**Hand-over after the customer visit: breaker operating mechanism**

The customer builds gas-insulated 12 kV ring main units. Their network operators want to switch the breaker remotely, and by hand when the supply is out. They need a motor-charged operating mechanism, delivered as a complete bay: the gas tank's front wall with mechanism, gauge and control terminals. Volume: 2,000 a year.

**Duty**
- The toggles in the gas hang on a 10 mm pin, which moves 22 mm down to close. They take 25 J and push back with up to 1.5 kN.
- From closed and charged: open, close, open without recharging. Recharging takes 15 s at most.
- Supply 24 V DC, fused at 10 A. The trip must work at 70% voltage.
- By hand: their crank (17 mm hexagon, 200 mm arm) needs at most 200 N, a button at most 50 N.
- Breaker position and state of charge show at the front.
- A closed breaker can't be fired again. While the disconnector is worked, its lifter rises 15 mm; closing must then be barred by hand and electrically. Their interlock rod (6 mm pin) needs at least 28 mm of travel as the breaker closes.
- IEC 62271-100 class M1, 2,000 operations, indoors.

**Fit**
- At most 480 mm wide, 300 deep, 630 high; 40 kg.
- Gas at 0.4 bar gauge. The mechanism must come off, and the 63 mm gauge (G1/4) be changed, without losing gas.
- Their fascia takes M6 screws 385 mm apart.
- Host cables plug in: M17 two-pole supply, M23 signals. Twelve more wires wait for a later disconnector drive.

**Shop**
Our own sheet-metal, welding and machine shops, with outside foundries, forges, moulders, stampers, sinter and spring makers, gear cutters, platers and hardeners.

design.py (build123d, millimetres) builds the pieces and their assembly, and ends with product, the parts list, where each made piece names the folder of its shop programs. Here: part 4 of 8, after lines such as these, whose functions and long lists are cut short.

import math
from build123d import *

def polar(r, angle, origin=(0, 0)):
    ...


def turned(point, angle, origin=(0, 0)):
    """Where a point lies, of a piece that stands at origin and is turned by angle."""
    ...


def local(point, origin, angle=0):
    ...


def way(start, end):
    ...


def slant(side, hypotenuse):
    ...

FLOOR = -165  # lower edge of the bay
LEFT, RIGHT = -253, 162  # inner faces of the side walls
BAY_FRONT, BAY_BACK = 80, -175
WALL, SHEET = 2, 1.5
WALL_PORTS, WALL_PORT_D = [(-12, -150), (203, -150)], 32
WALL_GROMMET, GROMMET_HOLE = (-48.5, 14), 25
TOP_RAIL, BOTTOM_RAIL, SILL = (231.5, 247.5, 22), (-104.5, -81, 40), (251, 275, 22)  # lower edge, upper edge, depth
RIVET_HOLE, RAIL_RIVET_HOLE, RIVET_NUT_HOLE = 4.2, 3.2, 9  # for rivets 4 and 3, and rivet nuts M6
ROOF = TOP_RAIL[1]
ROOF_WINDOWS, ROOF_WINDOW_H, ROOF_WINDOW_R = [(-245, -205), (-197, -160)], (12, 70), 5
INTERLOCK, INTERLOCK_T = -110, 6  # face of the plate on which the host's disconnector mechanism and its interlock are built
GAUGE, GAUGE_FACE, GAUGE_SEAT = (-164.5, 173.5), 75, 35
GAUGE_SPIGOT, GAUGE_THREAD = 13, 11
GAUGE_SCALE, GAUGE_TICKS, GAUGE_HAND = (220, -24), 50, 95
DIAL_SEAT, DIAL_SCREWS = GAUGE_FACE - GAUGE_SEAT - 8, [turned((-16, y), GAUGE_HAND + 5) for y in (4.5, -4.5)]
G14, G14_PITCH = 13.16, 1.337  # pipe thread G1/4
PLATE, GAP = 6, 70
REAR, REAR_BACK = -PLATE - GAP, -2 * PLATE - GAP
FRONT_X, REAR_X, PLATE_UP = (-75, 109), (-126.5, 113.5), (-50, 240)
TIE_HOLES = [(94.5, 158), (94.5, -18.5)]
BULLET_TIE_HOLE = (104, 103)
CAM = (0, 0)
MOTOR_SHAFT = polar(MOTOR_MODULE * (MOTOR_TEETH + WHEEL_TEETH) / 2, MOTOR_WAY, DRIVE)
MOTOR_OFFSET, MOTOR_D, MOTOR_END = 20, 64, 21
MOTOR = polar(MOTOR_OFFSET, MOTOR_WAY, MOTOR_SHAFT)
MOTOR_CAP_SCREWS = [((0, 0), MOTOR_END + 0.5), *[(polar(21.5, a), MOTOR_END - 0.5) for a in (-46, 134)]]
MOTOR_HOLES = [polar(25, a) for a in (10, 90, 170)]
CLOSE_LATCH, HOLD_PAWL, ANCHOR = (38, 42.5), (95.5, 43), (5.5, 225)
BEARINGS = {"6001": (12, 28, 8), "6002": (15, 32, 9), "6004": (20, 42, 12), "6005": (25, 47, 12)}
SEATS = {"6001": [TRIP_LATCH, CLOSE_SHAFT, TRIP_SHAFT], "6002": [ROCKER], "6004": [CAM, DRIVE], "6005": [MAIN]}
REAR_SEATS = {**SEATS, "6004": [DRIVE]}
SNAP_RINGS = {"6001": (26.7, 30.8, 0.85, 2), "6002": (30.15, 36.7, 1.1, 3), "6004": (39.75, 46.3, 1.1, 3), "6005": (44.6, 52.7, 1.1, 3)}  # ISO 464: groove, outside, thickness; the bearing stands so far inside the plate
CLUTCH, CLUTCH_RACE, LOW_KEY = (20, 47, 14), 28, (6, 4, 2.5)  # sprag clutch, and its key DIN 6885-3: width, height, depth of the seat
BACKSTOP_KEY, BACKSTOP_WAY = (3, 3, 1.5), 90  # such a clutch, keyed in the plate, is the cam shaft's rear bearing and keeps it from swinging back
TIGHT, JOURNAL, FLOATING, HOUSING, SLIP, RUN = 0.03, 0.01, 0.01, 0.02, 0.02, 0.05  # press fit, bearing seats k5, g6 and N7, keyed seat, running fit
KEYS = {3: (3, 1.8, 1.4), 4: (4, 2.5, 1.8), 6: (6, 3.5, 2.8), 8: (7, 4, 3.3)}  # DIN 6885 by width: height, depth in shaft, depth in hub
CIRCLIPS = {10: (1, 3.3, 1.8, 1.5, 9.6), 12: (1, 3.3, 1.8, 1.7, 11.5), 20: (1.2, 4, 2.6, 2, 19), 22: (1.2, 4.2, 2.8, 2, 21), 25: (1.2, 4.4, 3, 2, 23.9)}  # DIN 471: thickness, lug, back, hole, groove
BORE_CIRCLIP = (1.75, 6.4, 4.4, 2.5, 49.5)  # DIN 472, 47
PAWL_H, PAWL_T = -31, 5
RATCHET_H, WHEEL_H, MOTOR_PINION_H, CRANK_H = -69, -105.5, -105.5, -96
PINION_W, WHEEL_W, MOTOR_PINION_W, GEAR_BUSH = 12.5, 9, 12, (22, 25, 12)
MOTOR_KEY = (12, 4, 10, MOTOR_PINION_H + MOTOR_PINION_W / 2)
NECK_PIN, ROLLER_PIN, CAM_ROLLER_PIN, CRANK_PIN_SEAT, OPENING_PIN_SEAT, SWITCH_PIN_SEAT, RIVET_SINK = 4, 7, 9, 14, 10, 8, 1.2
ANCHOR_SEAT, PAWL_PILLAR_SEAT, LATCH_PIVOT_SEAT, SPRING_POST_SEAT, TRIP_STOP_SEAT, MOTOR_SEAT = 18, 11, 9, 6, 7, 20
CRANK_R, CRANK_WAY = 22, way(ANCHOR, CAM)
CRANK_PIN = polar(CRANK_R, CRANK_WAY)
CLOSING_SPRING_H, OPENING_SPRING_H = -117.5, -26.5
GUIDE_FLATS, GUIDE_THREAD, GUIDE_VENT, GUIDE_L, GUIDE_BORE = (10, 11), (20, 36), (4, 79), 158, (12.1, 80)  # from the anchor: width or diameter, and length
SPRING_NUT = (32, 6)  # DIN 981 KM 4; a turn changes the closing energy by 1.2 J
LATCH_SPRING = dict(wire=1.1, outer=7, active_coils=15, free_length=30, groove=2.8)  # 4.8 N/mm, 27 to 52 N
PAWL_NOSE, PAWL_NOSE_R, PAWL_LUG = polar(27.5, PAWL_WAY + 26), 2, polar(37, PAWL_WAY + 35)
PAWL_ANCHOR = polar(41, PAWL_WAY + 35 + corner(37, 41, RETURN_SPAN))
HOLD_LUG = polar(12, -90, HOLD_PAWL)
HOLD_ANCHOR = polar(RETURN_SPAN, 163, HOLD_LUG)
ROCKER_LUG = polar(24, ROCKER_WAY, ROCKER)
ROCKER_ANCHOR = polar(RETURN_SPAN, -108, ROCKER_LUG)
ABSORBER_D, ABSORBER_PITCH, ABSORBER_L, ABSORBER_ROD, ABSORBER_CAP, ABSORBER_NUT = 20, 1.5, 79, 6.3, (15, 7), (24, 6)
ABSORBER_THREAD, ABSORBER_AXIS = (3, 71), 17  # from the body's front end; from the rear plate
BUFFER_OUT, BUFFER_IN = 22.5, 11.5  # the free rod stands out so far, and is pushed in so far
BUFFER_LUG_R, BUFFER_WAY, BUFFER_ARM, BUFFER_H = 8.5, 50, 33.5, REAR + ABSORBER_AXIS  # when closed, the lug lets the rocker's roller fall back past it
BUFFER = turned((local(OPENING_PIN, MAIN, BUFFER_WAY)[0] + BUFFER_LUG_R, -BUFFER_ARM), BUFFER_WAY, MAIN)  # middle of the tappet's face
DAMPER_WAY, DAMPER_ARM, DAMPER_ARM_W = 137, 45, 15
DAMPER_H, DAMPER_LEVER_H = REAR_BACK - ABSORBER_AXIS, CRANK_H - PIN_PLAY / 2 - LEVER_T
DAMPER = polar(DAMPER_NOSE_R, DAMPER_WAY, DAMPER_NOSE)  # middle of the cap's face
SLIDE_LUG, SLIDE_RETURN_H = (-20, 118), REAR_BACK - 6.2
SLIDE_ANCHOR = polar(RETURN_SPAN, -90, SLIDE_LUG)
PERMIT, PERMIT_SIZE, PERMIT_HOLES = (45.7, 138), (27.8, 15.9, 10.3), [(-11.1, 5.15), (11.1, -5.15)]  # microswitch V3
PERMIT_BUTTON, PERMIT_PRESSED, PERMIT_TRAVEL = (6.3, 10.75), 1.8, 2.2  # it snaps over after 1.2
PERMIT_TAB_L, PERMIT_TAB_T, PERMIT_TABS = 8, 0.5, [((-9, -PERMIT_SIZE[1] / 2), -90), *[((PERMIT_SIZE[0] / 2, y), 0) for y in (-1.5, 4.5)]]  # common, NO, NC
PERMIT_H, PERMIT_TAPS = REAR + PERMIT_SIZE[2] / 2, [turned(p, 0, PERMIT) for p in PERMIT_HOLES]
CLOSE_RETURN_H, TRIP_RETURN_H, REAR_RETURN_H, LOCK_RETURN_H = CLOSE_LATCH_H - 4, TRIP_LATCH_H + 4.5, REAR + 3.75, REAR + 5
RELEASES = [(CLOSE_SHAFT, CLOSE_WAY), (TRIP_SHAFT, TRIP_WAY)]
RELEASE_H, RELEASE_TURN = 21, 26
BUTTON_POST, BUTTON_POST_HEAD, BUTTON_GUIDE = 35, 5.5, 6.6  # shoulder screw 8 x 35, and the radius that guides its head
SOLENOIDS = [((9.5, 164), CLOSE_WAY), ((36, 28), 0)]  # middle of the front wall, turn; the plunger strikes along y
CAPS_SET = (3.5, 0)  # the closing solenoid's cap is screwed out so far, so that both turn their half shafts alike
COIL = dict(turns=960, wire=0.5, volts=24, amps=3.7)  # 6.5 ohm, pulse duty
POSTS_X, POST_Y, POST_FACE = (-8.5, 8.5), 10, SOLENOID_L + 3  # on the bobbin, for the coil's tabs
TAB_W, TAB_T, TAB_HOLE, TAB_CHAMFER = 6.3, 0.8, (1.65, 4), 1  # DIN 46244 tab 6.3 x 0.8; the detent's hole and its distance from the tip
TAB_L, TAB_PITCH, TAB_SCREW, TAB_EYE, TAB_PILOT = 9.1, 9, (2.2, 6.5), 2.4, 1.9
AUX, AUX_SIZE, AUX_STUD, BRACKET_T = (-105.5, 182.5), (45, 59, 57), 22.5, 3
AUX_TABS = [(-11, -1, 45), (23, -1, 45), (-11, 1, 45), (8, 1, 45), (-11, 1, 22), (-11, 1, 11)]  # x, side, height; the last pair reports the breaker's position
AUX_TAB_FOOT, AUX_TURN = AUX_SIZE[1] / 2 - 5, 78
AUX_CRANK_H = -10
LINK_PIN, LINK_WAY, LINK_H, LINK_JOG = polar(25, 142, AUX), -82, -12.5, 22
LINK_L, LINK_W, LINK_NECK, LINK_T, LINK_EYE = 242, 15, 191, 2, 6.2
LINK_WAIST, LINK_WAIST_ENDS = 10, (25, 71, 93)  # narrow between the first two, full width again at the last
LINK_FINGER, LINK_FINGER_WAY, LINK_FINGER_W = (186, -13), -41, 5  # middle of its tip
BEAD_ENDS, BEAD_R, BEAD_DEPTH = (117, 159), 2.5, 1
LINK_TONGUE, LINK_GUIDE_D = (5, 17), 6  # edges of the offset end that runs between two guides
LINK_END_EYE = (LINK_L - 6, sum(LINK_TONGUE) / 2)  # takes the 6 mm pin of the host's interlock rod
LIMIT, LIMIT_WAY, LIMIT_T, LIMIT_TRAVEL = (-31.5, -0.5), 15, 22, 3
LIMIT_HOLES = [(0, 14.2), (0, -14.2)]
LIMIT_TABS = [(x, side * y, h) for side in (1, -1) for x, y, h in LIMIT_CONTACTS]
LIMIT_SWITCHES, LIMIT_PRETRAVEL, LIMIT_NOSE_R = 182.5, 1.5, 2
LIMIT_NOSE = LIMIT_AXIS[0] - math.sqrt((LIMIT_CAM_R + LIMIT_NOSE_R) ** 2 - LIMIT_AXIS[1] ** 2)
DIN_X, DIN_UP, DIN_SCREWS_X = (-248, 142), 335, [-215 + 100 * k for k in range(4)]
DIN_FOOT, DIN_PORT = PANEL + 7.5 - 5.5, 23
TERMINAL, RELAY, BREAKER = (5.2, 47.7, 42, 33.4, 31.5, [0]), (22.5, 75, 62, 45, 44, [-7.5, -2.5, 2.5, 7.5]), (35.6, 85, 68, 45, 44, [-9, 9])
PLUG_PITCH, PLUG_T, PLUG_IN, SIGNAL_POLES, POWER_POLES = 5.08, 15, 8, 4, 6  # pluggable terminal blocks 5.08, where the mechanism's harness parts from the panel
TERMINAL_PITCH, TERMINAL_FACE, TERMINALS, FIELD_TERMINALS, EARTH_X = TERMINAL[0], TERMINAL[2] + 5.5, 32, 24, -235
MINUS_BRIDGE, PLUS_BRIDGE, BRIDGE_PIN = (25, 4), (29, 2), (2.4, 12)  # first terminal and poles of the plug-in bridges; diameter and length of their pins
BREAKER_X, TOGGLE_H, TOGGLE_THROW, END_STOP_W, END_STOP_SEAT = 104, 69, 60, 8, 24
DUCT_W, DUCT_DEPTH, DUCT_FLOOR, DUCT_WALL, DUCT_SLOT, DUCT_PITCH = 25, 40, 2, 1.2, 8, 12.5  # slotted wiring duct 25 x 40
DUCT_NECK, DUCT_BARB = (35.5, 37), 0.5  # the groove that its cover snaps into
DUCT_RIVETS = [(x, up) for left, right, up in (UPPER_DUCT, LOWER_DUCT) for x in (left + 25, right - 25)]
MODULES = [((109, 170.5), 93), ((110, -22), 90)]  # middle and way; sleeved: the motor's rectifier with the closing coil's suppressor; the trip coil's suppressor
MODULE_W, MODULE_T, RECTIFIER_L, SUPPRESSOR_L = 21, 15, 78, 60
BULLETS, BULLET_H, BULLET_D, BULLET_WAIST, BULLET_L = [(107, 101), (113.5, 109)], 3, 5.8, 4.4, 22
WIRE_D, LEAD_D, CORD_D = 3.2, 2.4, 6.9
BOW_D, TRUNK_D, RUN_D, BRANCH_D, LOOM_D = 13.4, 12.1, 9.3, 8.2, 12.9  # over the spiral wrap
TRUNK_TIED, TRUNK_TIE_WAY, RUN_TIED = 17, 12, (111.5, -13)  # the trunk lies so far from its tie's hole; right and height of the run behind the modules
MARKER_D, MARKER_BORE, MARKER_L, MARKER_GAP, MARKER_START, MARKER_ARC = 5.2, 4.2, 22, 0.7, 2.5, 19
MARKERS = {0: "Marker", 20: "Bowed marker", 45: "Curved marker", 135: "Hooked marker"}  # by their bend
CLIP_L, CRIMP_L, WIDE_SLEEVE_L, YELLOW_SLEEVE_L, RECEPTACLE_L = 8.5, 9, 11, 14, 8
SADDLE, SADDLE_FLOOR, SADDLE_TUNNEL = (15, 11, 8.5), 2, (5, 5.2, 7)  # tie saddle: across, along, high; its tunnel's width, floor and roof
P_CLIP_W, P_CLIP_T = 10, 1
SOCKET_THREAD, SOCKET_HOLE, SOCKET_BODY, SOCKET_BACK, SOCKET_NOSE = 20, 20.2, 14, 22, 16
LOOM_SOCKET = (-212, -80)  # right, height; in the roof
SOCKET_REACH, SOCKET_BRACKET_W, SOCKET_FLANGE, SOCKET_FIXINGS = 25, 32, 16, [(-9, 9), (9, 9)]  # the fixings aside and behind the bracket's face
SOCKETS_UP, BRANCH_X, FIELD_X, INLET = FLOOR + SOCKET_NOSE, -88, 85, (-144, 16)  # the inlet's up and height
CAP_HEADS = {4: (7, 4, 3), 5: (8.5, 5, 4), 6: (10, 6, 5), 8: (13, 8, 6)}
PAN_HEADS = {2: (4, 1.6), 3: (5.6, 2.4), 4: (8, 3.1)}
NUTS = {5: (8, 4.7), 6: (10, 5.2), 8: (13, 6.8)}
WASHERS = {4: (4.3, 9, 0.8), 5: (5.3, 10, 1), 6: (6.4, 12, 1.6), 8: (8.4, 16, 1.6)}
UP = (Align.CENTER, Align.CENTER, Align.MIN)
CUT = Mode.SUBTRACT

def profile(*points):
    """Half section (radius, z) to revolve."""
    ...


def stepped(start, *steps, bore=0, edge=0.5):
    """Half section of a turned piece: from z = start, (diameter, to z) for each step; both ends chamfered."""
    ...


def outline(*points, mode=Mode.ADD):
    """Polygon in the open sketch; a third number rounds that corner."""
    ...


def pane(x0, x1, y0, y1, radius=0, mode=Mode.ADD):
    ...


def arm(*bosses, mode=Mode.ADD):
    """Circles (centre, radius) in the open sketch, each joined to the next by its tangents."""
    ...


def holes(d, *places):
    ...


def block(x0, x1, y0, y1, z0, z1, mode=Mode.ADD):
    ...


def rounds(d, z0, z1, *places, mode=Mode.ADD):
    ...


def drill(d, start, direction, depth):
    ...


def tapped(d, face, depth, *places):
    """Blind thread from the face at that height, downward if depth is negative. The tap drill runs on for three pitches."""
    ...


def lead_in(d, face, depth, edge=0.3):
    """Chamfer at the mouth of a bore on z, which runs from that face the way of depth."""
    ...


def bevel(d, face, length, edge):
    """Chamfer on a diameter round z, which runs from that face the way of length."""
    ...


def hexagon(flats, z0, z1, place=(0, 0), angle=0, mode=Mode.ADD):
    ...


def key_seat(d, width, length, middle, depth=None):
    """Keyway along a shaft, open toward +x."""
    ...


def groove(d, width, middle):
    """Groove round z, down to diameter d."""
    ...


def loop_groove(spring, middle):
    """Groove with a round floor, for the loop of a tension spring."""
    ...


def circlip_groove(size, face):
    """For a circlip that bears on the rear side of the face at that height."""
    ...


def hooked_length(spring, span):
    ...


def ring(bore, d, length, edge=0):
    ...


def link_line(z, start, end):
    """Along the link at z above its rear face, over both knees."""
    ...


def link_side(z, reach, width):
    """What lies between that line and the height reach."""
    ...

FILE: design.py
def link_bead(radius):
    """A round rib with ball ends along the link's front, over both knees."""
    points = link_line(LINK_T + BEAD_R - BEAD_DEPTH, *BEAD_ENDS)
    with BuildPart(mode=Mode.PRIVATE) as rib:
        with BuildLine(Plane.XZ) as path:
            FilletPolyline(*[p[:2] for p in points], radius=[p[2] for p in points[1:-1]])
        with BuildSketch(Plane(path.line @ 0, x_dir=(0, 0, 1), z_dir=(1, 0, 0))):
            Circle(radius)
        sweep(path=path.line)
        for end, outward in ((0, -1), (1, 1)):
            with Locations(Plane(path.line @ end, x_dir=(0, 0, 1), z_dir=(outward, 0, 0))):
                Sphere(radius, arc_size1=0, align=UP)
    return rib.part


def link_outline(longer=0):
    """The link from the front, with what lies below the knees so much further on."""
    side, (first, last, full), (near, far), neck, end = LINK_W / 2, LINK_WAIST_ENDS, LINK_TONGUE, LINK_NECK + longer, LINK_L + longer
    tips = [turned((0, s * LINK_FINGER_W / 2), LINK_FINGER_WAY, (LINK_FINGER[0] + longer, LINK_FINGER[1])) for s in (-1, 1)]
    roots = [(x - (y + side) / math.tan(math.radians(LINK_FINGER_WAY)), -side) for x, y in tips]
    with BuildSketch() as front:
        outline((0, -side), *[(*p, 1) for p in (roots[0], *tips, roots[1])], (neck, -side, 4), (neck, near, 2), (end, near, 3), (end, far, 3), (neck - 4, far, 5), (neck - 18, side, 5),
                (full, side, 25), (last, LINK_WAIST - side, 25), (first, LINK_WAIST - side, 25), polar(side, 75))
        Circle(side)
    return front.sketch


def make_flat_link():
    """Drops 31 when the breaker closes; its lower eye works the interlock rod of the host's disconnector. x runs down from its pin; a bead stiffens both knees."""
    with BuildPart() as link:
        with BuildSketch(Plane.XZ):
            outline(*link_line(0, -LINK_W, LINK_L + 1), *link_line(LINK_T, -LINK_W, LINK_L + 1)[::-1])
        extrude(amount=2 * LINK_W, both=True)
        extrude(link_outline(), 2 * LINK_JOG, both=True, mode=Mode.INTERSECT)
        add(link_bead(BEAD_R + LINK_T) & link_side(LINK_T / 2, -2 * LINK_JOG, LINK_W))
        add(link_bead(BEAD_R), mode=CUT)
        rounds(LINK_EYE, -LINK_JOG, LINK_T, (0, 0), LINK_END_EYE, mode=CUT)
    return link.part


def make_link_guide():
    face = LINK_H - LINK_JOG
    with BuildPart() as post:
        revolve(stepped(REAR, (11, face - 0.2), (LINK_GUIDE_D, face + 2.3), edge=0.3), Axis.Z)
        tapped(5, REAR, 12)
        tapped(4, face + 2.3, -9)
    return post.part


# ================================================================ bought: fasteners and bearings
def make_cap_screw(d, length, heads=CAP_HEADS):
    head, high, socket = heads[d]
    with BuildPart() as screw:
        revolve(stepped(-length, (d, 0), (head, high), edge=0.08 * d), Axis.Z)
        hexagon(socket, 0.45 * high, high, mode=CUT)
    return screw.part


def make_hexagon_screw():
    with BuildPart() as screw:
        hexagon(8, 0, 3.5)
        bevel(9.3, 3.5, -0.4, 0.7)
        rounds(5, -8, 0)
    return screw.part


def make_pan_screw(d, length):
    head, high = PAN_HEADS[d]
    with BuildPart() as screw:
        revolve(profile((0, -length), (d / 2, -length), (d / 2, 0), (head / 2, 0), (head / 2, 0.45 * high), (0.3 * head, high), (0, high)), Axis.Z)
        with Locations((0, 0, 0.45 * high)), PolarLocations(0, 2, angular_range=180):
            Box(0.5 * head, 0.2 * d, high, align=UP, mode=CUT)
    return screw.part


def make_tapping_screw():
    d, length = TAB_SCREW
    with BuildPart() as screw:
        revolve(profile((0, -length), (0.2, -length), (d / 2, 0.8 * d - length), (d / 2, 0), (2.1, 0), (2.1, 1), (1.4, 1.8), (0, 1.8)), Axis.Z)
        with Locations((0, 0, 0.8)), PolarLocations(0, 2, angular_range=180):
            Box(2, 0.45, 1, align=UP, mode=CUT)
    return screw.part


def make_cross_screw():
    with BuildPart() as screw:
        revolve(profile((0, 0), (4.2, 0), (2, -2.2), (2, -11.6), (1.6, -12), (0, -12)), Axis.Z)
        with PolarLocations(0, 2, angular_range=180):
            Box(4.4, 0.9, 4, mode=CUT)
    return screw.part


def make_shoulder_screw():
    top = BUTTON_POST + BUTTON_POST_HEAD
    with BuildPart() as screw:
        revolve(stepped(-11, (6, 0), (8, BUTTON_POST), (13, top)), Axis.Z)
        hexagon(4, top - 3.3, top, mode=CUT)
    return screw.part


def make_nut(d):
    flats, high = NUTS[d]
    with BuildPart() as nut:
        hexagon(flats, 0, high)
        revolve(stepped(0, (1.2 * flats, high), bore=d, edge=0.11 * flats), Axis.Z, mode=Mode.INTERSECT)
    return nut.part


def make_thin_nut(d, flats, high):
    with BuildPart() as nut:
        hexagon(flats, 0, high)
        revolve(stepped(0, (1.16 * flats, high), bore=d, edge=0.06 * flats), Axis.Z, mode=Mode.INTERSECT)
    return nut.part


def make_spring_nut():
    d, high = SPRING_NUT
    with BuildPart() as nut:
        revolve(stepped(0, (d, high), bore=GUIDE_THREAD[0]), Axis.Z)
        with PolarLocations(d / 2, 4, 45):
            Box(4, 4, high, align=UP, mode=CUT)
    return nut.part


def make_spring_pin(d, length):
    """ISO 8752, as it sits; z = 0 is its middle."""
    with BuildPart() as pin:
        revolve(stepped(-length / 2, (d, length / 2), bore=0.6 * d, edge=0.1 * d), Axis.Z)
        block(-0.06 * d, 0.06 * d, 0, -d, -length / 2, length / 2, CUT)
    return pin.part


def make_dowel(d, length):
    with BuildPart() as pin:
        revolve(stepped(0, (d, length), edge=0.1 * d), Axis.Z)
    return pin.part


def make_washer(d):
    return ring(*WASHERS[d])


def make_stud():
    with BuildPart() as rod:
        rounds(5, -42, 0)
    return rod.part


def make_weld_stud(d, length):
    with BuildPart() as stud:
        revolve(stepped(0, (d + 1, 0.8), (d, length), edge=0.3), Axis.Z)
    return stud.part


def make_rivet(d, grip):
    head = [(r * d, z * d) for r, z in ((0, 0.6), (0.45, 0.5), (0.75, 0.25), (0.875, 0), (0.5, 0))]
    with BuildPart() as rivet:
        revolve(profile(*head, *[(r, -grip - z) for r, z in head[::-1]]), Axis.Z)
    return rivet.part


def make_rivet_nut():
    with BuildPart() as nut:
        revolve(stepped(-14, (8.9, 0), (13, 1.5), bore=6, edge=0.4), Axis.Z)
        rounds(7.2, -7.5, 1.5, mode=CUT)
    return nut.part


def make_key(width, length, round_ends=True, high=None):
    with BuildPart() as key:
        with BuildSketch():
            (SlotOverall if round_ends else Rectangle)(length, width)
        extrude(amount=high or KEYS[width][0])
        chamfer(key.edges().filter_by(Axis.Z, reverse=True), 0.05 * width)
    return key.part


def make_circlip(size):
    t, lug, back, eye, seat = CIRCLIPS[size]
    lugs = [polar(seat / 2 + lug / 2, -90 + s * slant(lug / 2 + 1.2, seat / 2 + lug / 2)) for s in (1, -1)]
    with BuildPart() as clip:
        with BuildSketch():
            with Locations((0, 0.2 * back)):
                Circle(seat / 2 + 0.8 * back)
            with Locations(*lugs):
                Circle(lug / 2 + 0.1)
            holes(seat, (0, 0))
            holes(eye, *lugs)
            pane(-1.4, 1.4, 0, -size, mode=CUT)
        extrude(amount=t)
    return clip.part


def make_bore_circlip():
    t, lug, back, eye, seat = BORE_CIRCLIP
    lugs = [polar(seat / 2 - lug / 2 - 0.1, -90 + side * 19) for side in (1, -1)]
    with BuildPart() as clip:
        with BuildSketch():
            Circle(seat / 2)
            holes(seat - 1.6 * back, (0, -0.2 * back))
            outline((0, 0), polar(seat, -109), polar(seat, -71), mode=CUT)
            with Locations(*lugs):
                Circle(lug / 2)
            holes(eye, *lugs)
        extrude(amount=t)
    return clip.part


def make_neck_pin(length):
    """Grooved pin with a neck for a spring's loop, DIN 1469; z = 0 is the neck."""
    with BuildPart() as pin:
        revolve(stepped(2 - length, (NECK_PIN, 2), edge=0.3), Axis.Z)
        loop_groove(LATCH_SPRING, 0)
    return pin.part


def bearing_sizes(name):
    """Bore, inner ring, seal, outside, width."""
    bore, d, width = BEARINGS[name]
    return bore, bore + 0.32 * (d - bore), d - 0.2 * (d - bore), d, width


def make_inner_ring(name):
    bore, inner, _, _, width = bearing_sizes(name)
    with BuildPart() as race:
        revolve(stepped(0, (inner, width), bore=bore, edge=0), Axis.Z)
        for face, depth in ((0, 0.4), (width, -0.4)):
            lead_in(bore, face, depth, 0.4)
    return race.part


def make_outer_ring(name):
    _, inner, seal, d, width = bearing_sizes(name)
    with BuildPart() as outer:
        revolve(stepped(0, (d, width), bore=inner + 0.1, edge=0.3), Axis.Z)
        rounds(seal, 0, 0.3, mode=CUT)
        rounds(seal, width - 0.3, width, mode=CUT)
    return outer.part


def make_grooved_ring(name):
    """Outer ring of a bearing with a snap ring."""
    floor, _, t, inside = SNAP_RINGS[name]
    with BuildPart() as outer:
        add(make_outer_ring(name))
        groove(floor, t, BEARINGS[name][2] - inside + t / 2)
    return outer.part


def make_snap_ring(name):
    floor, d, t, _ = SNAP_RINGS[name]
    with BuildPart() as snap:
        revolve(stepped(0, (d, t), bore=floor, edge=0), Axis.Z)
        block(-1.5, 1.5, 0, -d, 0, t, CUT)
    return snap.part


def clutch_ring(d):
    """A sprag clutch, or its inner ring, with the keyway toward +x."""
    (bore, _, wide), (width, high, seat) = CLUTCH, LOW_KEY
    with BuildPart() as inner:
        revolve(stepped(0, (d, wide), bore=bore), Axis.Z)
        block(0, bore / 2 + high - seat + 0.1, -width / 2, width / 2, 0, wide, CUT)
    return inner.part


def make_backstop_outer():
    (_, d, wide), (width, _, seat) = CLUTCH, BACKSTOP_KEY
    with BuildPart() as outer:
        revolve(stepped(0, (d, wide), bore=CLUTCH_RACE + 0.1), Axis.Z)
        block(d / 2 - seat, d, -width / 2, width / 2, 0, wide, CUT)
    return outer.part


def make_needle_bearing(bore, d, width):
    """Cup and needles as one ring"""
    return ring(bore + 0.03, d, width, 0.3)


def make_bearing_seal(name):
    _, inner, seal, _, _ = bearing_sizes(name)
    return ring(inner + 0.1, seal, 0.25)


def make_lip_seal():
    with BuildPart() as seal:
        revolve(profile((19.5, 0), (20, 0.7), (20, 6.3), (19.5, 7), (18, 7), (18, 2), (14.6, 2), (14.9, 6.6), (14.1, 6.6), (12.5, 5), (14, 2), (14, 0)), Axis.Z)
    return seal.part


def make_grommet():
    with BuildPart() as grommet:
        revolve(stepped(-2.5, (33, 0), (GROMMET_HOLE, WALL), (33, WALL + 2.5), bore=12, edge=1), Axis.Z)
    return grommet.part


def make_window_grommet(x0, x1):
    """Rubber strip on the three edges of a window in the roof that wires can reach; drawn like the roof"""
    rear, front = ROOF_WINDOW_H
    with BuildPart() as strip:
        for reach, z0, z1, mode in ((3, -1, SHEET + 1, Mode.ADD), (-1.5, -1, SHEET + 1, CUT)):
            with BuildSketch(Plane.XY.offset(z0)):
                pane(x0 - reach, x1 + reach, -front - reach, reach - rear, ROOF_WINDOW_R + reach)
            extrude(amount=z1 - z0, mode=mode)
        with BuildSketch():
            pane(x0 - 4, x1 + 4, -front - 4, 4 - rear)
            pane(x0, x1, -front, -rear, ROOF_WINDOW_R, CUT)
        extrude(amount=SHEET, mode=CUT)
        block(x0 - 4, x1 + 4, TOP_RAIL[2] + 2 - BAY_FRONT, -BAY_FRONT, -1, SHEET + 1, CUT)
    return strip.part


def make_blind_grommet():
    with BuildPart() as grommet:
        revolve(stepped(-1.5, (WALL_PORT_D + 4, 0), (WALL_PORT_D, WALL), (WALL_PORT_D + 4, WALL + 1.5), edge=1), Axis.Z)
        rounds(WALL_PORT_D - 5, -1.5, WALL, mode=CUT)
    return grommet.part


# ================================================================ bought: units
def make_motor_case():
    """z is the height; the gearbox sits on the rear plate."""
    output, r = local(MOTOR_SHAFT, MOTOR), MOTOR_D / 2
    with BuildPart() as case:
        revolve(profile((0, REAR), (r, REAR), (r, 10), (r - 2, 12), (r - 2.5, MOTOR_END - 2), (r - 4, MOTOR_END - 0.5), (13, MOTOR_END - 0.5), (12.5, MOTOR_END + 0.5), (0, MOTOR_END + 0.5)), Axis.Z)
        rounds(2.5, 2, 10, polar(r, 235))  # rib on the cap
        rounds(MOTOR_SEAT - 0.1, REAR - 4, REAR, output)
        rounds(15.05, REAR - 4, REAR + 16, output, mode=CUT)
        rounds(5, REAR, REAR + 12, *MOTOR_HOLES, mode=CUT)
        for place, h in MOTOR_CAP_SCREWS:
            rounds(3, h - 7, h, place, mode=CUT)
    return case.part


def make_motor_shaft():
    with BuildPart() as shaft:
        revolve(stepped(REAR + 16, (15, MOTOR_PINION_H + MOTOR_PINION_W), (MOTOR_KEY[0] - SLIP, MOTOR_PINION_H - 3)), Axis.Z)
        key_seat(*MOTOR_KEY)
        circlip_groove(12, MOTOR_PINION_H)
    return shaft.part


def make_absorber_body():
    (start, end), core = ABSORBER_THREAD, ABSORBER_D - 2 * ABSORBER_PITCH
    with BuildPart() as body:
        revolve(stepped(0, (core, -start), (ABSORBER_D, -end), (core, -ABSORBER_L)), Axis.Z)
        for side in (1, -1):
            block(-core, core, side * 7.4, side * core, -ABSORBER_L, 6 - ABSORBER_L, CUT)  # spanner flats
        rounds(ABSORBER_ROD + 0.2, -27, 0, mode=CUT)
    return body.part


def make_absorber_rod():
    cap, high = ABSORBER_CAP
    with BuildPart() as rod:
        revolve(stepped(-2 * ABSORBER_ROD, (ABSORBER_ROD, BUFFER_OUT - high), (cap, BUFFER_OUT), edge=0), Axis.Z)
        chamfer(rod.edges().group_by(Axis.Z)[-1], 0.3 * high)
    return rod.part


def make_interlock_switch():
    """Microswitch V3; z = 0 is one side, and the button points along y."""
    length, high, thick = PERMIT_SIZE
    with BuildPart() as case:
        with BuildSketch():
            RectangleRounded(length, high, 1)
            holes(3.1, *PERMIT_HOLES)
        extrude(amount=thick)
        block(-7, 7, -4, 4, thick - 0.25, thick, CUT)  # field for the ratings
        drill(3.4, (PERMIT_BUTTON[0], high / 2, thick / 2), (0, -1, 0), 6)
        with Locations(*[Pos(*root, thick / 2) * Rot(0, 0, angle) for root, angle in PERMIT_TABS]):
            block(0, PERMIT_TAB_L, -PERMIT_TAB_T / 2, PERMIT_TAB_T / 2, -2.4, 2.4)  # tab 4.8 x 0.5
    return case.part


def make_interlock_button():
    """Drawn free, about the switch's origin."""
    with BuildPart() as button:
        with Locations(Plane((*PERMIT_BUTTON, PERMIT_SIZE[2] / 2), z_dir=(0, -1, 0))):
            Cylinder(1.6, 6, align=UP)
        fillet(button.edges().group_by(Axis.Y)[-1], 1)
    return button.part


def make_o_ring(bore, cord):
    with BuildPart() as seal:
        Torus((bore + cord) / 2, cord / 2)
    return seal.part


def make_gauge_case():
    """z = 0 is the shoulder of the thread."""
    top = GAUGE_FACE - GAUGE_SEAT
    with BuildPart() as case:
        with BuildSketch(Plane.XZ):
            outline((0, 8), (31, 8, 3), (31, top - 8), (32.5, top - 8), (32.5, top, 2), (29.5, top, 0.6), (29, top - 0.8), (27.8, top - 0.8, 0.8), (27, top - 2), (28, top - 2), (28, top - 4), (27, top - 4), (27, DIAL_SEAT), (0, DIAL_SEAT))
        revolve(axis=Axis.Z)
        hexagon(19, 0, 8)
        revolve(stepped(-GAUGE_SPIGOT, (5, -GAUGE_THREAD), (G14, 0), edge=0), Axis.Z)
        rounds(3, -GAUGE_SPIGOT, 6, mode=CUT)
        rounds(2, DIAL_SEAT - 4, DIAL_SEAT, *DIAL_SCREWS, mode=CUT)
    return case.part


def make_gauge_dial():
    with BuildPart() as dial:
        Cylinder(27, 1, align=UP)
        with BuildSketch(Plane.XY.offset(1)):
            for k in range(GAUGE_TICKS + 1):
                with Locations(Rot(0, 0, GAUGE_SCALE[0] + (GAUGE_SCALE[1] - GAUGE_SCALE[0]) * k / GAUGE_TICKS)):
                    pane(19.5 if k % 10 == 0 else 21.5, 23.5, -0.25, 0.25)
        extrude(amount=-0.3, mode=CUT)
        rounds(2.2, 0, 1, *DIAL_SCREWS, mode=CUT)
    return dial.part


def make_gauge_pointer():
    with BuildPart() as pointer:
        with BuildSketch(Plane.XY.offset(1.4)):
            outline((23, 0.2), (0, 1.2), (-12, 3.2), (-12, -3.2), (0, -1.2), (23, -0.2))
            Circle(3.1)
            Circle(1.5, mode=CUT)
        extrude(amount=0.5)
    return pointer.part


def make_gauge_hub():
    with BuildPart() as hub:
        revolve(stepped(0, (4.8, 1.4), (3, 1.9), (4.8, 2.4), (2, 2.7), edge=0.1), Axis.Z)
    return hub.part


def make_gauge_window():
    with BuildPart() as glass:
        Cylinder(28, 2, align=UP)
    return glass.part


def make_auxiliary_case():
    """Four wafers between two end plates; z = 0 lies on the bracket."""
    w, high, deep = AUX_SIZE
    corners = [(x * 16.5, y * 23.5) for x in (-1, 1) for y in (-1, 1)]
    with BuildPart() as case:
        with BuildSketch():
            outline(*[(side * x, side * y, radius) for side in (1, -1) for x, y, radius in ((w / 2, high / 2 - 0.8, 5), (0, high / 2 + 0.6, 120), (-w / 2, high / 2 - 0.8, 5))])
            for side in (1, -1):
                pane(side * (w / 2 - 2), side * w, -9, 11, 1.5, CUT)
        extrude(amount=deep)
        with BuildSketch(*[Plane.XY.offset(3 + 12.5 * k) for k in range(5)]):
            Rectangle(w + 2, high + 2)
            RectangleRounded(w - 1.2, high - 2.6, 4.4, mode=CUT)
        extrude(amount=0.6, mode=CUT)
        revolve(profile((0, deep), (16, deep), (15.5, deep + 1.5), (13, deep + 1.5), (12.5, deep + 3), (0, deep + 3)), Axis.Z)
        with PolarLocations(14.2, 4, start_angle=45):
            with Locations((0, 0, deep)):
                Box(3.6, 1, 2.4, align=UP)  # ribs round the boss
        rounds(9, deep, deep + 1, *corners)
        rounds(5, deep - 8, deep + 1, corners[0], mode=CUT)
        rounds(4.8, deep, deep + 2.5, *corners[1:])  # pegs that locate a further wafer
        rounds(16, deep - 3, deep + 3, mode=CUT)
        rounds(9.1, 0, deep, mode=CUT)
        for x, side, h in AUX_TABS:
            foot, end, z = side * AUX_TAB_FOOT, side * (AUX_TAB_FOOT + CLIP_L), h - BRACKET_T
            block(x - 4.5, x + 4.5, side * 10, foot, z - 5, z + 5)
            block(x - 9.5, x - 4.5, foot, end, z - 5, z + 5)
            block(x - 4.5, x + 4.5, foot, end, z - 3, z + 3, CUT)
            block(x - TAB_W / 2, x + TAB_W / 2, foot, end - side, z - TAB_T / 2, z + TAB_T / 2)
        rounds(5, 0, deep, (0, AUX_STUD), (0, -AUX_STUD), mode=CUT)
    return case.part


def make_auxiliary_stud():
    deep = AUX_SIZE[2]
    with BuildPart() as stud:
        rounds(5, -BRACKET_T - 5.5, deep + 6.5)
        rounds(11, deep, deep + 1)
        hexagon(8, deep + 1, deep + 5)
    return stud.part


def make_auxiliary_rotor():
    deep, crank = AUX_SIZE[2], AUX_CRANK_H - BRACKET_T
    with BuildPart() as rotor:
        revolve(stepped(crank + BRACKET_T, (9, deep - 2.9), (15.6, deep - 1), edge=0.4), Axis.Z)
        with BuildSketch(Plane.XY.offset(deep - 1)):
            RectangleRounded(11, 11, 1.5)
        extrude(amount=3)
        block(-3, 3, -3, 3, crank + 0.1, crank + BRACKET_T)
        rounds(4, crank, crank + 10, mode=CUT)
    return rotor.part


def make_auxiliary_pin():
    with BuildPart() as pin:
        revolve(stepped(AUX_SIZE[2] + 2, (7, AUX_SIZE[2] + 6), edge=0.4), Axis.Z)
    return pin.part


def limit_outline(inset, mode=Mode.ADD):
    a, b, c, d = -24.5 + inset, 5.5 - inset, 20 - inset, 23 - inset
    outline((a, -c, 2), (-13 + inset, -c), (-13 + inset, -d), (b, -d, 2), (b, d, 4), (-13 + inset, d), (-13 + inset, c), (a, c, 2), mode=mode)


def make_limit_case():
    """x points at the cam; z = 0 lies on the bracket."""
    with BuildPart() as case:
        with BuildSketch():
            limit_outline(0)
            holes(3.2, *LIMIT_HOLES)
        extrude(amount=LIMIT_T)
        with BuildSketch(Plane.XY.offset(LIMIT_T)):
            limit_outline(1.5)
            holes(9, *LIMIT_HOLES)
        extrude(amount=-2.5, mode=CUT)
        block(-18 - LIMIT_TRAVEL, 6, -4.1, 4.1, 6.9, 15.1, CUT)
        block(-18 - LIMIT_TRAVEL, -6, -4.1, 4.1, 15, LIMIT_T, CUT)
        with BuildSketch(Plane.XY.offset(LIMIT_T / 2)):
            limit_outline(-1)
            limit_outline(0.5, CUT)
        extrude(amount=0.3, both=True, mode=CUT)  # seam between the two decks
        rounds(2.8, LIMIT_T - 2.5, LIMIT_T + 0.4, (-21.8, 16.5), (-21.8, -16.5))  # rivets
        rounds(3.5, LIMIT_T - 2.5, LIMIT_T - 0.4, (-13.3, 14), (-13.3, -14))  # bosses between the contacts
        for x, y, h in LIMIT_TABS:
            block(x - 2.4, x + 2.4, y, y + math.copysign(5.5, y), h - BRACKET_T - 0.4, h - BRACKET_T + 0.4)  # tab 4.8 x 0.8
    return case.part


def make_limit_plunger():
    with BuildPart() as plunger:
        with BuildSketch(Plane.XY.offset(7)):
            pane(-18, 9, -4, 4)
            arm(((9, 0), 4), ((LIMIT_NOSE, 0), LIMIT_NOSE_R))
        extrude(amount=8)
        block(-18, -6, -4, 4, 15, LIMIT_T - 0.4)
        for side in (1, -1):
            block(-18, -6, side * 1.5, side * 2.3, LIMIT_T - 1.2, LIMIT_T, CUT)  # between the carrier's three ribs
        with BuildSketch(Plane.XY.offset(LIMIT_T - 2.3)):
            outline((-7, -1.5), (-1, -1.5), (-1, -7), (-4, -9), (3.5, -8.5), (3.5, 8.5), (-4, 9), (-1, 7), (-1, 1.5), (-7, 1.5))
        extrude(amount=1.9)
    return plunger.part


def make_limit_contact():
    with BuildPart() as strip:
        with BuildSketch():
            outline((-1.5, 0), (1.5, 0), (1.5, 4), (0.5, 5), (0.5, 13), (-0.7, 13), (-0.7, 5), (-1.5, 4))
        extrude(amount=2)
    return strip.part


def make_crimp_sleeve():
    with BuildPart() as sleeve:
        revolve(stepped(0, (4.2, 4), (4.8, CRIMP_L), edge=0.4), Axis.Z)
        rounds(3.7, 5, CRIMP_L, mode=CUT)
        rounds(1.8, 0, 5, mode=CUT)
    return sleeve.part


def make_crimp_pin():
    with BuildPart() as pin:
        rounds(1.8, -7, 5)
    return pin.part

def make_receptacle(t=TAB_T):
    """Insulated push-on for a tab 4.8 of that thickness; the wire leaves along +z."""
    with BuildPart() as plug:
        with BuildSketch():
            RectangleRounded(6, 4.6, 1.6)
        extrude(amount=RECEPTACLE_L)
        block(-2.4, 2.4, 0.02 - t / 2, t / 2 - 0.02, 0, RECEPTACLE_L - 2.6, CUT)
        rounds(WIRE_D, RECEPTACLE_L - 2, RECEPTACLE_L, mode=CUT)
    return plug.part


def make_receptacle_clip():
    """The bare part of a push-on for a tab 6.3, its edges rolled over toward +y."""
    with BuildPart() as clip:
        with BuildSketch():
            pane(-3.8, 3.8, -0.8, 1.8, 1.2)
        extrude(amount=CLIP_L)
        block(-TAB_W / 2, TAB_W / 2, -0.38, 0.38, 0, CLIP_L - 1, CUT)
        block(-1, 1, 0, 2, 0, CLIP_L, CUT)
        drill(3.6, (0, -0.8, CLIP_L - 1 - TAB_HOLE[1]), (0, 1, 0), 0.2)  # back of the detent
    return clip.part


def make_receptacle_sleeve(width, thick, radius, length, wire):
    with BuildPart() as sleeve:
        with BuildSketch():
            RectangleRounded(width, thick, radius)
        extrude(amount=length)
        chamfer(sleeve.edges().filter_by(Axis.Z, reverse=True), 0.5)
        rounds(wire, 4, length, mode=CUT)
    return sleeve.part


def make_marker(bend):
    """A soft sleeve that follows its wire: it leaves along z and bends toward x."""
    with BuildPart() as sleeve:
        with BuildLine(Plane.XZ) as path:
            Line((0, 0), (0, MARKER_START if bend else MARKER_L))
            if bend:
                radius = MARKER_ARC / math.radians(bend)
                arc = [polar(radius, 180 - turn, (radius, MARKER_START)) for turn in (0, bend / 2, bend)]
                ThreePointArc(*arc)
                Line(arc[-1], polar(MARKER_L - MARKER_START - MARKER_ARC, 90 - bend, arc[-1]))
        with BuildSketch():
            Circle(MARKER_D / 2)
            Circle(MARKER_BORE / 2, mode=CUT)
        sweep(path=path.line)
    return sleeve.part


def make_bullet():
    with BuildPart() as bullet:
        revolve(stepped(-BULLET_L / 2, (5.4, -4), (BULLET_WAIST, 0), (BULLET_D, BULLET_L / 2)), Axis.Z)
    return bullet.part


def sleeved_module(*rows):
    """Shrink sleeve over a potted module: (z, width, thickness) of each section; its back lies on y = 0."""
    with BuildPart() as module:
        for z, width, thick in rows:
            with BuildSketch(Plane.XY.offset(z)):
                with Locations((0, MODULE_T / 2)):
                    RectangleRounded(width, thick, 4)
        loft(ruled=True)
    return module.part


def make_rectifier():
    return sleeved_module((-RECTIFIER_L / 2, 19, 10), (-28, MODULE_W, MODULE_T), (14, MODULE_W, MODULE_T), (RECTIFIER_L / 2, 18, 10))


def make_suppressor():
    return sleeved_module((-SUPPRESSOR_L / 2, 10, 9), (-16, 19, 13), (-8, MODULE_W, MODULE_T), (16, MODULE_W, MODULE_T), (SUPPRESSOR_L / 2, 18, 10))


def cable_tie(angle, *bosses):
    """A band drawn tight round circles (centre, radius); its lock stands on the first, at that angle."""
    def loop(beyond):
        with BuildSketch() as hull:
            arm(*[(centre, r + beyond) for centre, r in bosses])
            if len(bosses) > 2:
                arm(*[(centre, r + beyond) for centre, r in (bosses[-1], bosses[0])])
                outline(*[centre for centre, _ in bosses])
        return hull.sketch

    with BuildPart() as tie:
        extrude(loop(1), 1.25, both=True)
        with BuildSketch(), Locations(Pos(*bosses[0][0]) * Rot(0, 0, angle)):
            pane(bosses[0][1] + 0.4, bosses[0][1] + 4, -2.3, 2.3, 1)
        extrude(amount=2.3, both=True)
        extrude(loop(0), 3, both=True, mode=CUT)
    return tie.part


def make_module_tie():
    """Through the plate's hole, and round the module in front of the plate and the run behind it."""
    near, far = (MODULES[1][0][0] - TIE_HOLES[1][0] + side * (MODULE_W / 2 - 4) for side in (-1, 1))
    return cable_tie(90, ((near + 4, MODULE_T - 3.9), 4), ((near, MODULE_T - 4), 4), ((3.7, -PLATE), 0.3), ((RUN_TIED[0] - TIE_HOLES[1][0], RUN_TIED[1]), RUN_D / 2 + 0.15), ((far, 4), 4), ((far, MODULE_T - 4), 4))


def make_trunk_tie():
    return cable_tie(180, ((-TRUNK_TIED, 0), TRUNK_D / 2 + 0.15), ((-1.5, -PLATE), 0.3), ((-1.5, 0), 0.3))


def make_bullet_tie():
    """Round both bullet connectors, and through a hole at the plate's edge behind them."""
    left, right = (x - BULLET_TIE_HOLE[0] for x, _ in BULLETS)
    return cable_tie(0, ((right, BULLET_H), BULLET_D / 2), ((left, BULLET_H), BULLET_WAIST / 2), ((1.5, -PLATE), 0.3), ((FRONT_X[1] - BULLET_TIE_HOLE[0], -PLATE), 0.3))


def make_tie_saddle():
    """The tie runs through its tunnel along x, the bundle lies along y"""
    (across, length, high), (width, floor, roof) = SADDLE, SADDLE_TUNNEL
    with BuildPart() as saddle:
        with BuildSketch():
            RectangleRounded(across, length, 2)
            Circle(RIVET_HOLE / 2, mode=CUT)
        extrude(amount=high)
        rounds(8.4, SADDLE_FLOOR, high, mode=CUT)
        block(-across, across, -width / 2, width / 2, floor, roof, CUT)
    return saddle.part


def make_p_clip(d, reach, hole):
    """Drawn shut round a cable along y; its two tabs lie on z = 0, with their hole on the axis"""
    t, centre = P_CLIP_T, (reach, d / 2 + P_CLIP_T)
    with BuildPart() as clip:
        with BuildSketch(Plane.XZ):
            pane(0, reach, 0, 2 * t)
            with Locations(centre):
                Circle(d / 2 + t)
            holes(d, centre)
        extrude(amount=P_CLIP_W / 2, both=True)
        rounds(P_CLIP_W, 0, 2 * t)
        rounds(hole, 0, 2 * t, mode=CUT)
    return clip.part


def duct_slots(left, right):
    return [left + DUCT_PITCH * (k + 0.5) for k in range(round((right - left) / DUCT_PITCH))]


def duct_neck():
    """Half the outline that a duct shares with its cover, from the shoulder up."""
    side, (shoulder, bead) = DUCT_W / 2 - DUCT_WALL, DUCT_NECK
    return [(DUCT_W / 2, shoulder), (side - DUCT_BARB, shoulder), (side - DUCT_BARB, bead), (side, bead), (side - DUCT_BARB, DUCT_DEPTH - DUCT_WALL)]


def duct_section(left, up, half):
    with BuildSketch(Plane.YZ.offset(left)) as section:
        outline(*[(up + side * y, z) for side in (1, -1) for y, z in half[::side]])
    return section.sketch


def make_duct(left, right, up):
    """Open toward the operator; wires leave between the fingers of its walls"""
    inside, lip, shoulder = DUCT_W / 2 - DUCT_WALL, DUCT_W / 2 - 2 * DUCT_WALL - DUCT_BARB, DUCT_NECK[0] - DUCT_WALL
    half = [(DUCT_W / 2, 0), *duct_neck(), (lip, DUCT_DEPTH - DUCT_WALL), (lip, shoulder), (inside, shoulder), (inside, DUCT_FLOOR)]
    with BuildPart() as duct:
        extrude(duct_section(left, up, half), right - left)
        for x in duct_slots(left, right):
            block(x - DUCT_SLOT / 2, x + DUCT_SLOT / 2, up - DUCT_W, up + DUCT_W, DUCT_SLOT, DUCT_DEPTH, CUT)
        rounds(RIVET_HOLE, 0, DUCT_FLOOR, *[p for p in DUCT_RIVETS if p[1] == up], mode=CUT)
    return duct.part


def make_duct_cover(left, right, up):
    with BuildPart() as cover:
        extrude(duct_section(left, up, [(DUCT_W / 2, DUCT_DEPTH), *duct_neck()]), right - left)
    return cover.part


def make_din_rail():
    """Top-hat rail 35 x 7.5, EN 60715"""
    with BuildPart() as hat:
        with BuildSketch(Plane.YZ.offset(DIN_X[0])):
            pane(-13.5, 13.5, 0, 7.5)
            pane(-17.5, 17.5, 6.5, 7.5)
            pane(-12.5, 12.5, 1, 8, mode=CUT)
        extrude(amount=DIN_X[1] - DIN_X[0])
        rounds(RIVET_HOLE, 0, 1, *[(x, 0) for x in DIN_SCREWS_X], mode=CUT)
    return hat.part


def din_device(width, high, deep, nose, shoulder, ports):
    """DIN foot, with the rail's face at z = 5.5; a wire port above and below at each x of ports."""
    with BuildPart() as device:
        Box(width, high, shoulder + 5.5, align=UP)
        Box(width, nose, deep + 5.5, align=UP)
        Box(width, 32, 5.5, align=UP, mode=CUT)
        block(-width, width, -17.6, 17.6, 4.3, 5.5, CUT)
        for x in ports:
            for side in (1, -1):
                block(x - 2, x + 2, side * (high / 2 - 8), side * high, DIN_PORT - 4, DIN_PORT + 4, CUT)
                rounds(3.6, shoulder, deep + 5.5, (x, side * (high / 2 - 11)), mode=CUT)
    return device.part


def make_control_breaker():
    with BuildPart() as case:
        add(din_device(*BREAKER))
        block(-15, 15, -8, 8, TOGGLE_H - 5.6, TOGGLE_H + 6, CUT)
    return case.part


def make_breaker_toggle():
    """Drawn about its axis with x up, switched on."""
    with BuildPart() as toggle:
        with BuildSketch():
            arm(((0, 0), 5.5), (polar(13, 90 - TOGGLE_THROW / 2), 2))
        extrude(amount=14.9, both=True)
    return toggle.part


def make_end_stop():
    """Its screw bears on the rail's floor and draws the hooks against the lips."""
    with BuildPart() as stop:
        add(din_device(END_STOP_W, 44, 32, 20, 24, []))
        rounds(6.2, END_STOP_SEAT - 2, 40, mode=CUT)
        rounds(3, 0, END_STOP_SEAT, mode=CUT)
    return stop.part


def make_rail_terminal():
    with BuildPart() as terminal:
        add(din_device(*TERMINAL))
        rounds(BRIDGE_PIN[0], TERMINAL_FACE - BRIDGE_PIN[1] - 1, TERMINAL_FACE, mode=CUT)  # bridge shaft
    return terminal.part


def make_bridge(poles):
    """It lies on the terminals' faces, its first pin on the axis"""
    with BuildPart() as bridge:
        block(-2, TERMINAL_PITCH * (poles - 1) + 2, -2, 2, 0, 4)
        rounds(BRIDGE_PIN[0], -BRIDGE_PIN[1], 0, *[(TERMINAL_PITCH * k, 0) for k in range(poles)])
    return bridge.part


def make_header(sizes):
    """Screw clamps above, and below the socket for a plug of as many poles"""
    side, mouth = PLUG_PITCH * len(sizes[5]) / 2 + 0.1, -sizes[1] / 2
    with BuildPart() as header:
        add(din_device(*sizes))
        block(-side, side, mouth, mouth + PLUG_IN, DIN_PORT - PLUG_T / 2 - 0.1, DIN_PORT + PLUG_T / 2 + 0.1, CUT)
    return header.part


def make_panel_socket(cable):
    """z = 0 is the face of its flange, and the mouth lies beyond the panel; the clamp is drawn tight on a cable of that diameter"""
    with BuildPart() as socket:
        revolve(stepped(-SOCKET_BACK, (19, -SOCKET_BODY), (22, -3), (26, 0), (SOCKET_THREAD, SOCKET_NOSE)), Axis.Z)
        rounds(cable, -SOCKET_BACK, -SOCKET_BODY, mode=CUT)
        rounds(16, SOCKET_NOSE - 10, SOCKET_NOSE, mode=CUT)
    return socket.part


def make_socket_nut():
    with BuildPart() as nut:
        hexagon(24, 0, 4)
        rounds(SOCKET_THREAD, 0, 4, mode=CUT)
    return nut.part


# ================================================================ placing
FRONT, BEHIND, ABOVE, BELOW, FROM_LEFT, FROM_RIGHT = [0, -1, 0], [0, 1, 0], [0, 0, 1], [0, 0, -1], [-1, 0, 0], [1, 0, 0]


def point(place, h):
    return [place[0], -h, place[1] - FLOOR]


def heading(angle):
    x, up = polar(1, angle)
    return [x, 0, up]


def at(place=CAM, h=0, angle=0):
    """z toward the operator."""
    return Pos(*point(place, h)) * Rot(90, 0, 0) * Rot(0, 0, angle)


def back(place, h, angle=0):
    """z toward the tank."""
    return at(place, h, angle) * Rot(180, 0, 0)


def along(place, h, angle):
    """z in the plane of the plates, y toward the operator."""
    return at(place, h, angle + 90) * Rot(90, 0, 0)


def sideways(x, up=0, h=0, facing=1):
    """z to the right (facing 1) or to the left, x up."""
    return Plane(point((x, up), h), x_dir=(0, 0, 1), z_dir=(facing, 0, 0)).location


def keyed(place, d, width, h, angle=0, depth=None):
    return at(polar(d / 2 - (depth or KEYS[width][1]), angle, place), h, angle) * Rot(0, 90, 0)


def hung(spring, start, end, h):
    """Place of a tension spring between two pins."""
    return along(polar(-hooked_length(spring, 0) / 2, way(start, end), start), h, way(start, end))


def in_solenoids(depth=0):
    """On the plungers' axes, z pointing back from the front wall."""
    return [along(turned((0, -depth), a, place), RELEASE_H, a - 90) for place, a in SOLENOIDS]


def on_rod_ends(depth):
    return [place * Pos(0, 0, -out) for place, out in zip(in_solenoids(depth), CAPS_SET)]


def in_front_plate(name):
    return [at(p, -BEARINGS[name][2]) for p in SEATS[name]]


def in_rear_plate(name):
    return [at(p, REAR + SNAP_RINGS[name][3] - BEARINGS[name][2]) for p in REAR_SEATS[name]]


def in_plates(name):
    return in_front_plate(name) + in_rear_plate(name)


def on_strut(distance=0):
    """From the crank pin toward the anchor."""
    return along(polar(-distance, CRANK_WAY, CRANK_PIN), CLOSING_SPRING_H, CRANK_WAY + 180)


def on_guide(distance=0):
    """From the anchor toward the crank pin."""
    return along(polar(distance, CRANK_WAY, ANCHOR), CLOSING_SPRING_H, CRANK_WAY)


def in_buffer(depth):
    """On the buffer's axis, behind the tappet's face; z points at the main crank."""
    return along(polar(depth, BUFFER_WAY, BUFFER), BUFFER_H, BUFFER_WAY + 180)


def in_damper(depth):
    """On the closing damper's axis, behind its cap's face; z points at the lever."""
    return along(polar(depth, DAMPER_WAY, DAMPER), DAMPER_H, DAMPER_WAY + 180)


def on_half_shafts(distance):
    return [along(polar(distance, a - 90, shaft), RELEASE_H, a - 90) for shaft, a in RELEASES]


def socket_seat(place, h, mouth, from_wall):
    """z toward a panel socket's mouth, x away from the wall that carries its bracket."""
    return Plane(point(place, h), x_dir=from_wall, z_dir=mouth).location


ROOF_SEAT = socket_seat((LOOM_SOCKET[0], ROOF), LOOM_SOCKET[1], ABOVE, FROM_RIGHT)
LOOM_SEAT = socket_seat((LEFT + SOCKET_REACH, SOCKETS_UP), LOOM_SOCKET[1], BELOW, FROM_RIGHT)
BRANCH_SEAT, FIELD_SEAT = [socket_seat((x, SOCKETS_UP), INTERLOCK + SOCKET_REACH, BELOW, FRONT) for x in (BRANCH_X, FIELD_X)]
INLET_SEAT = socket_seat((RIGHT - SOCKET_REACH, INLET[0]), INLET[1], BEHIND, FROM_LEFT)
BRACKET_SEATS = [LOOM_SEAT, BRANCH_SEAT, FIELD_SEAT, INLET_SEAT]
RETURNS = [("drive pawl", PAWL_LUG, "charging gear", PAWL_ANCHOR, PAWL_H - 1.3), ("holding pawl", HOLD_LUG, "frame", HOLD_ANCHOR, REAR_RETURN_H), ("rocker", ROCKER_LUG, "frame", ROCKER_ANCHOR, REAR_RETURN_H),
           ("interlock slide", SLIDE_LUG, "frame", SLIDE_ANCHOR, SLIDE_RETURN_H)]

# ================================================================ wiring
# Q1 motor breaker, Q2 control breaker, K1 closing relay, K2 trip relay, S1 auxiliary switch, S2 limit switch, S3 interlock switch, Y1 closing coil, Y2 trip coil, M1 motor, V1 rectifier, V2 suppressor;
# X0 supply plug, X1 rail terminals, X2 power header, X3 signal header, X4 field socket, X5 branch socket, X6 bullet connectors, X7 and X8 the left loom's sockets, X9 the interlock switch's plug pair.
POWER_WIRE, SIGNAL_WIRE, LEAD_WIRE, EARTH_WIRE = "1.5 mm2 600 V black", "0.75 mm2 600 V black", "0.75 mm2 black", "2.5 mm2 600 V green-yellow"
SUPPLY_AMPS, MOTOR_AMPS, COIL_AMPS, UNIT_AMPS, SIGNAL_AMPS = 6, 2.5, COIL["amps"], 0.5, 0.02  # the unit is the host's terminal unit
# A wire's end: where it leaves its crimp, height, direction, and its marker's bend and roll (0 bends it anticlockwise, 90 toward the operator).
AUX_ENDS = [((AUX[0] + x, AUX[1] + side * (AUX_TAB_FOOT + 0.5 + CLIP_L + WIDE_SLEEVE_L)), h, 90 * side, (20, 210) if side < 0 else None) for x, side, h in AUX_TABS]
LIMIT_ENDS = [(turned((x, y + math.copysign(RECEPTACLE_L + 0.3, y)), LIMIT_WAY, LIMIT), h, LIMIT_WAY + math.copysign(90, y), marker)
              for (x, y, h), marker in zip(LIMIT_TABS, ((20, -40), (45, 20), (45, 0), (135, 150), (135, 135), (135, 170)))]
COIL_CLIPS = [(turned((x, -POST_FACE - TAB_L - 1.1), a, place), a - 90) for place, a in SOLENOIDS for x in POSTS_X]  # their rear ends
COIL_ENDS = [(polar(CRIMP_L, a, p), RELEASE_H + POST_Y + TAB_PITCH / 2, a, marker) for (p, a), marker in zip(COIL_CLIPS, ((20, 200), (45, 200), (45, 0), (20, -30)))]
SPADE_ENDS = [(polar(YELLOW_SLEEVE_L, a, p), RELEASE_H + POST_Y - TAB_PITCH / 2, a, None) for p, a in COIL_CLIPS]
LOOSE_ENDS = [((-7, -85), 84, -2, (0, 0)), ((49, -78), 76, 0, (20, -85)), ((54, -68), 57, -24, (20, 30)), ((71, -63), 66, -42, (45, 0)), ((78, -61), 50, -48, (45, 0)), ((77, -67), 43, -42, (45, 0)),
              ((100, -68.5), 77, -16, (20, -70)), ((128, -77.3), 62, 8, (45, -20)), ((139, -69.5), 71, 40, (20, -30)), ((95, -115.5), 92, 35, (0, 0)), ((141, -78), 34, 88, (0, 0)), ((109, -78), 79, 0, (0, 0))]
PERMIT_ENDS = [(polar(PERMIT_TAB_L + 2.8, angle, turned(root, 0, PERMIT)), PERMIT_H, angle, None) for root, angle in PERMIT_TABS[:2]]
MARKED = {bend: [end for end in AUX_ENDS + LIMIT_ENDS + COIL_ENDS + LOOSE_ENDS if end[3] and end[3][0] == bend] for bend in MARKERS}
# Ways are given as (right, up, height). The loose bundle lies between a lower and an upper edge: from the sill to its rest, and down the right side.
BUNDLE_TOP = [((-138, 236, 86), (-112, 252, 86)), ((-102, 204, 80), (-82, 227, 85)), ((-63, 178, 68), (-47, 204, 72)), ((-28, 163, 58), (-15, 190, 58))]
BUNDLE_SIDE = [((84, 87, 44), (106, 98, 44)), ((108, 62, 39), (137, 74, 39)), ((121, 23, 37), (151, 34, 37)), ((127, -16, 37), (154, -12, 37))]
WIRE_PITCH = 3.3  # of wires that lie side by side


def leaving(end):
    """Corners of a wire's way from its crimp through its marker, and a little beyond."""
    place, h, angle, marker = end
    if marker is None:
        return [(*polar(10, angle, place), h)]
    bend, roll = marker
    reach = MARKER_ARC * math.tan(math.radians(bend / 4)) / math.radians(bend) if bend else MARKER_ARC / 4
    first = (0, MARKER_GAP + MARKER_START + reach)
    second = polar(2 * reach, 90 - bend / 2, first)
    beyond = polar(reach + 7, 90 - bend, second)
    spots = [(ahead, *polar(aside, roll)) for aside, ahead in (first, second, beyond)]
    return [(*turned((ahead, left), angle, place), h + lift) for ahead, left, lift in spots]


def arriving(end):
    return leaving(end)[::-1]
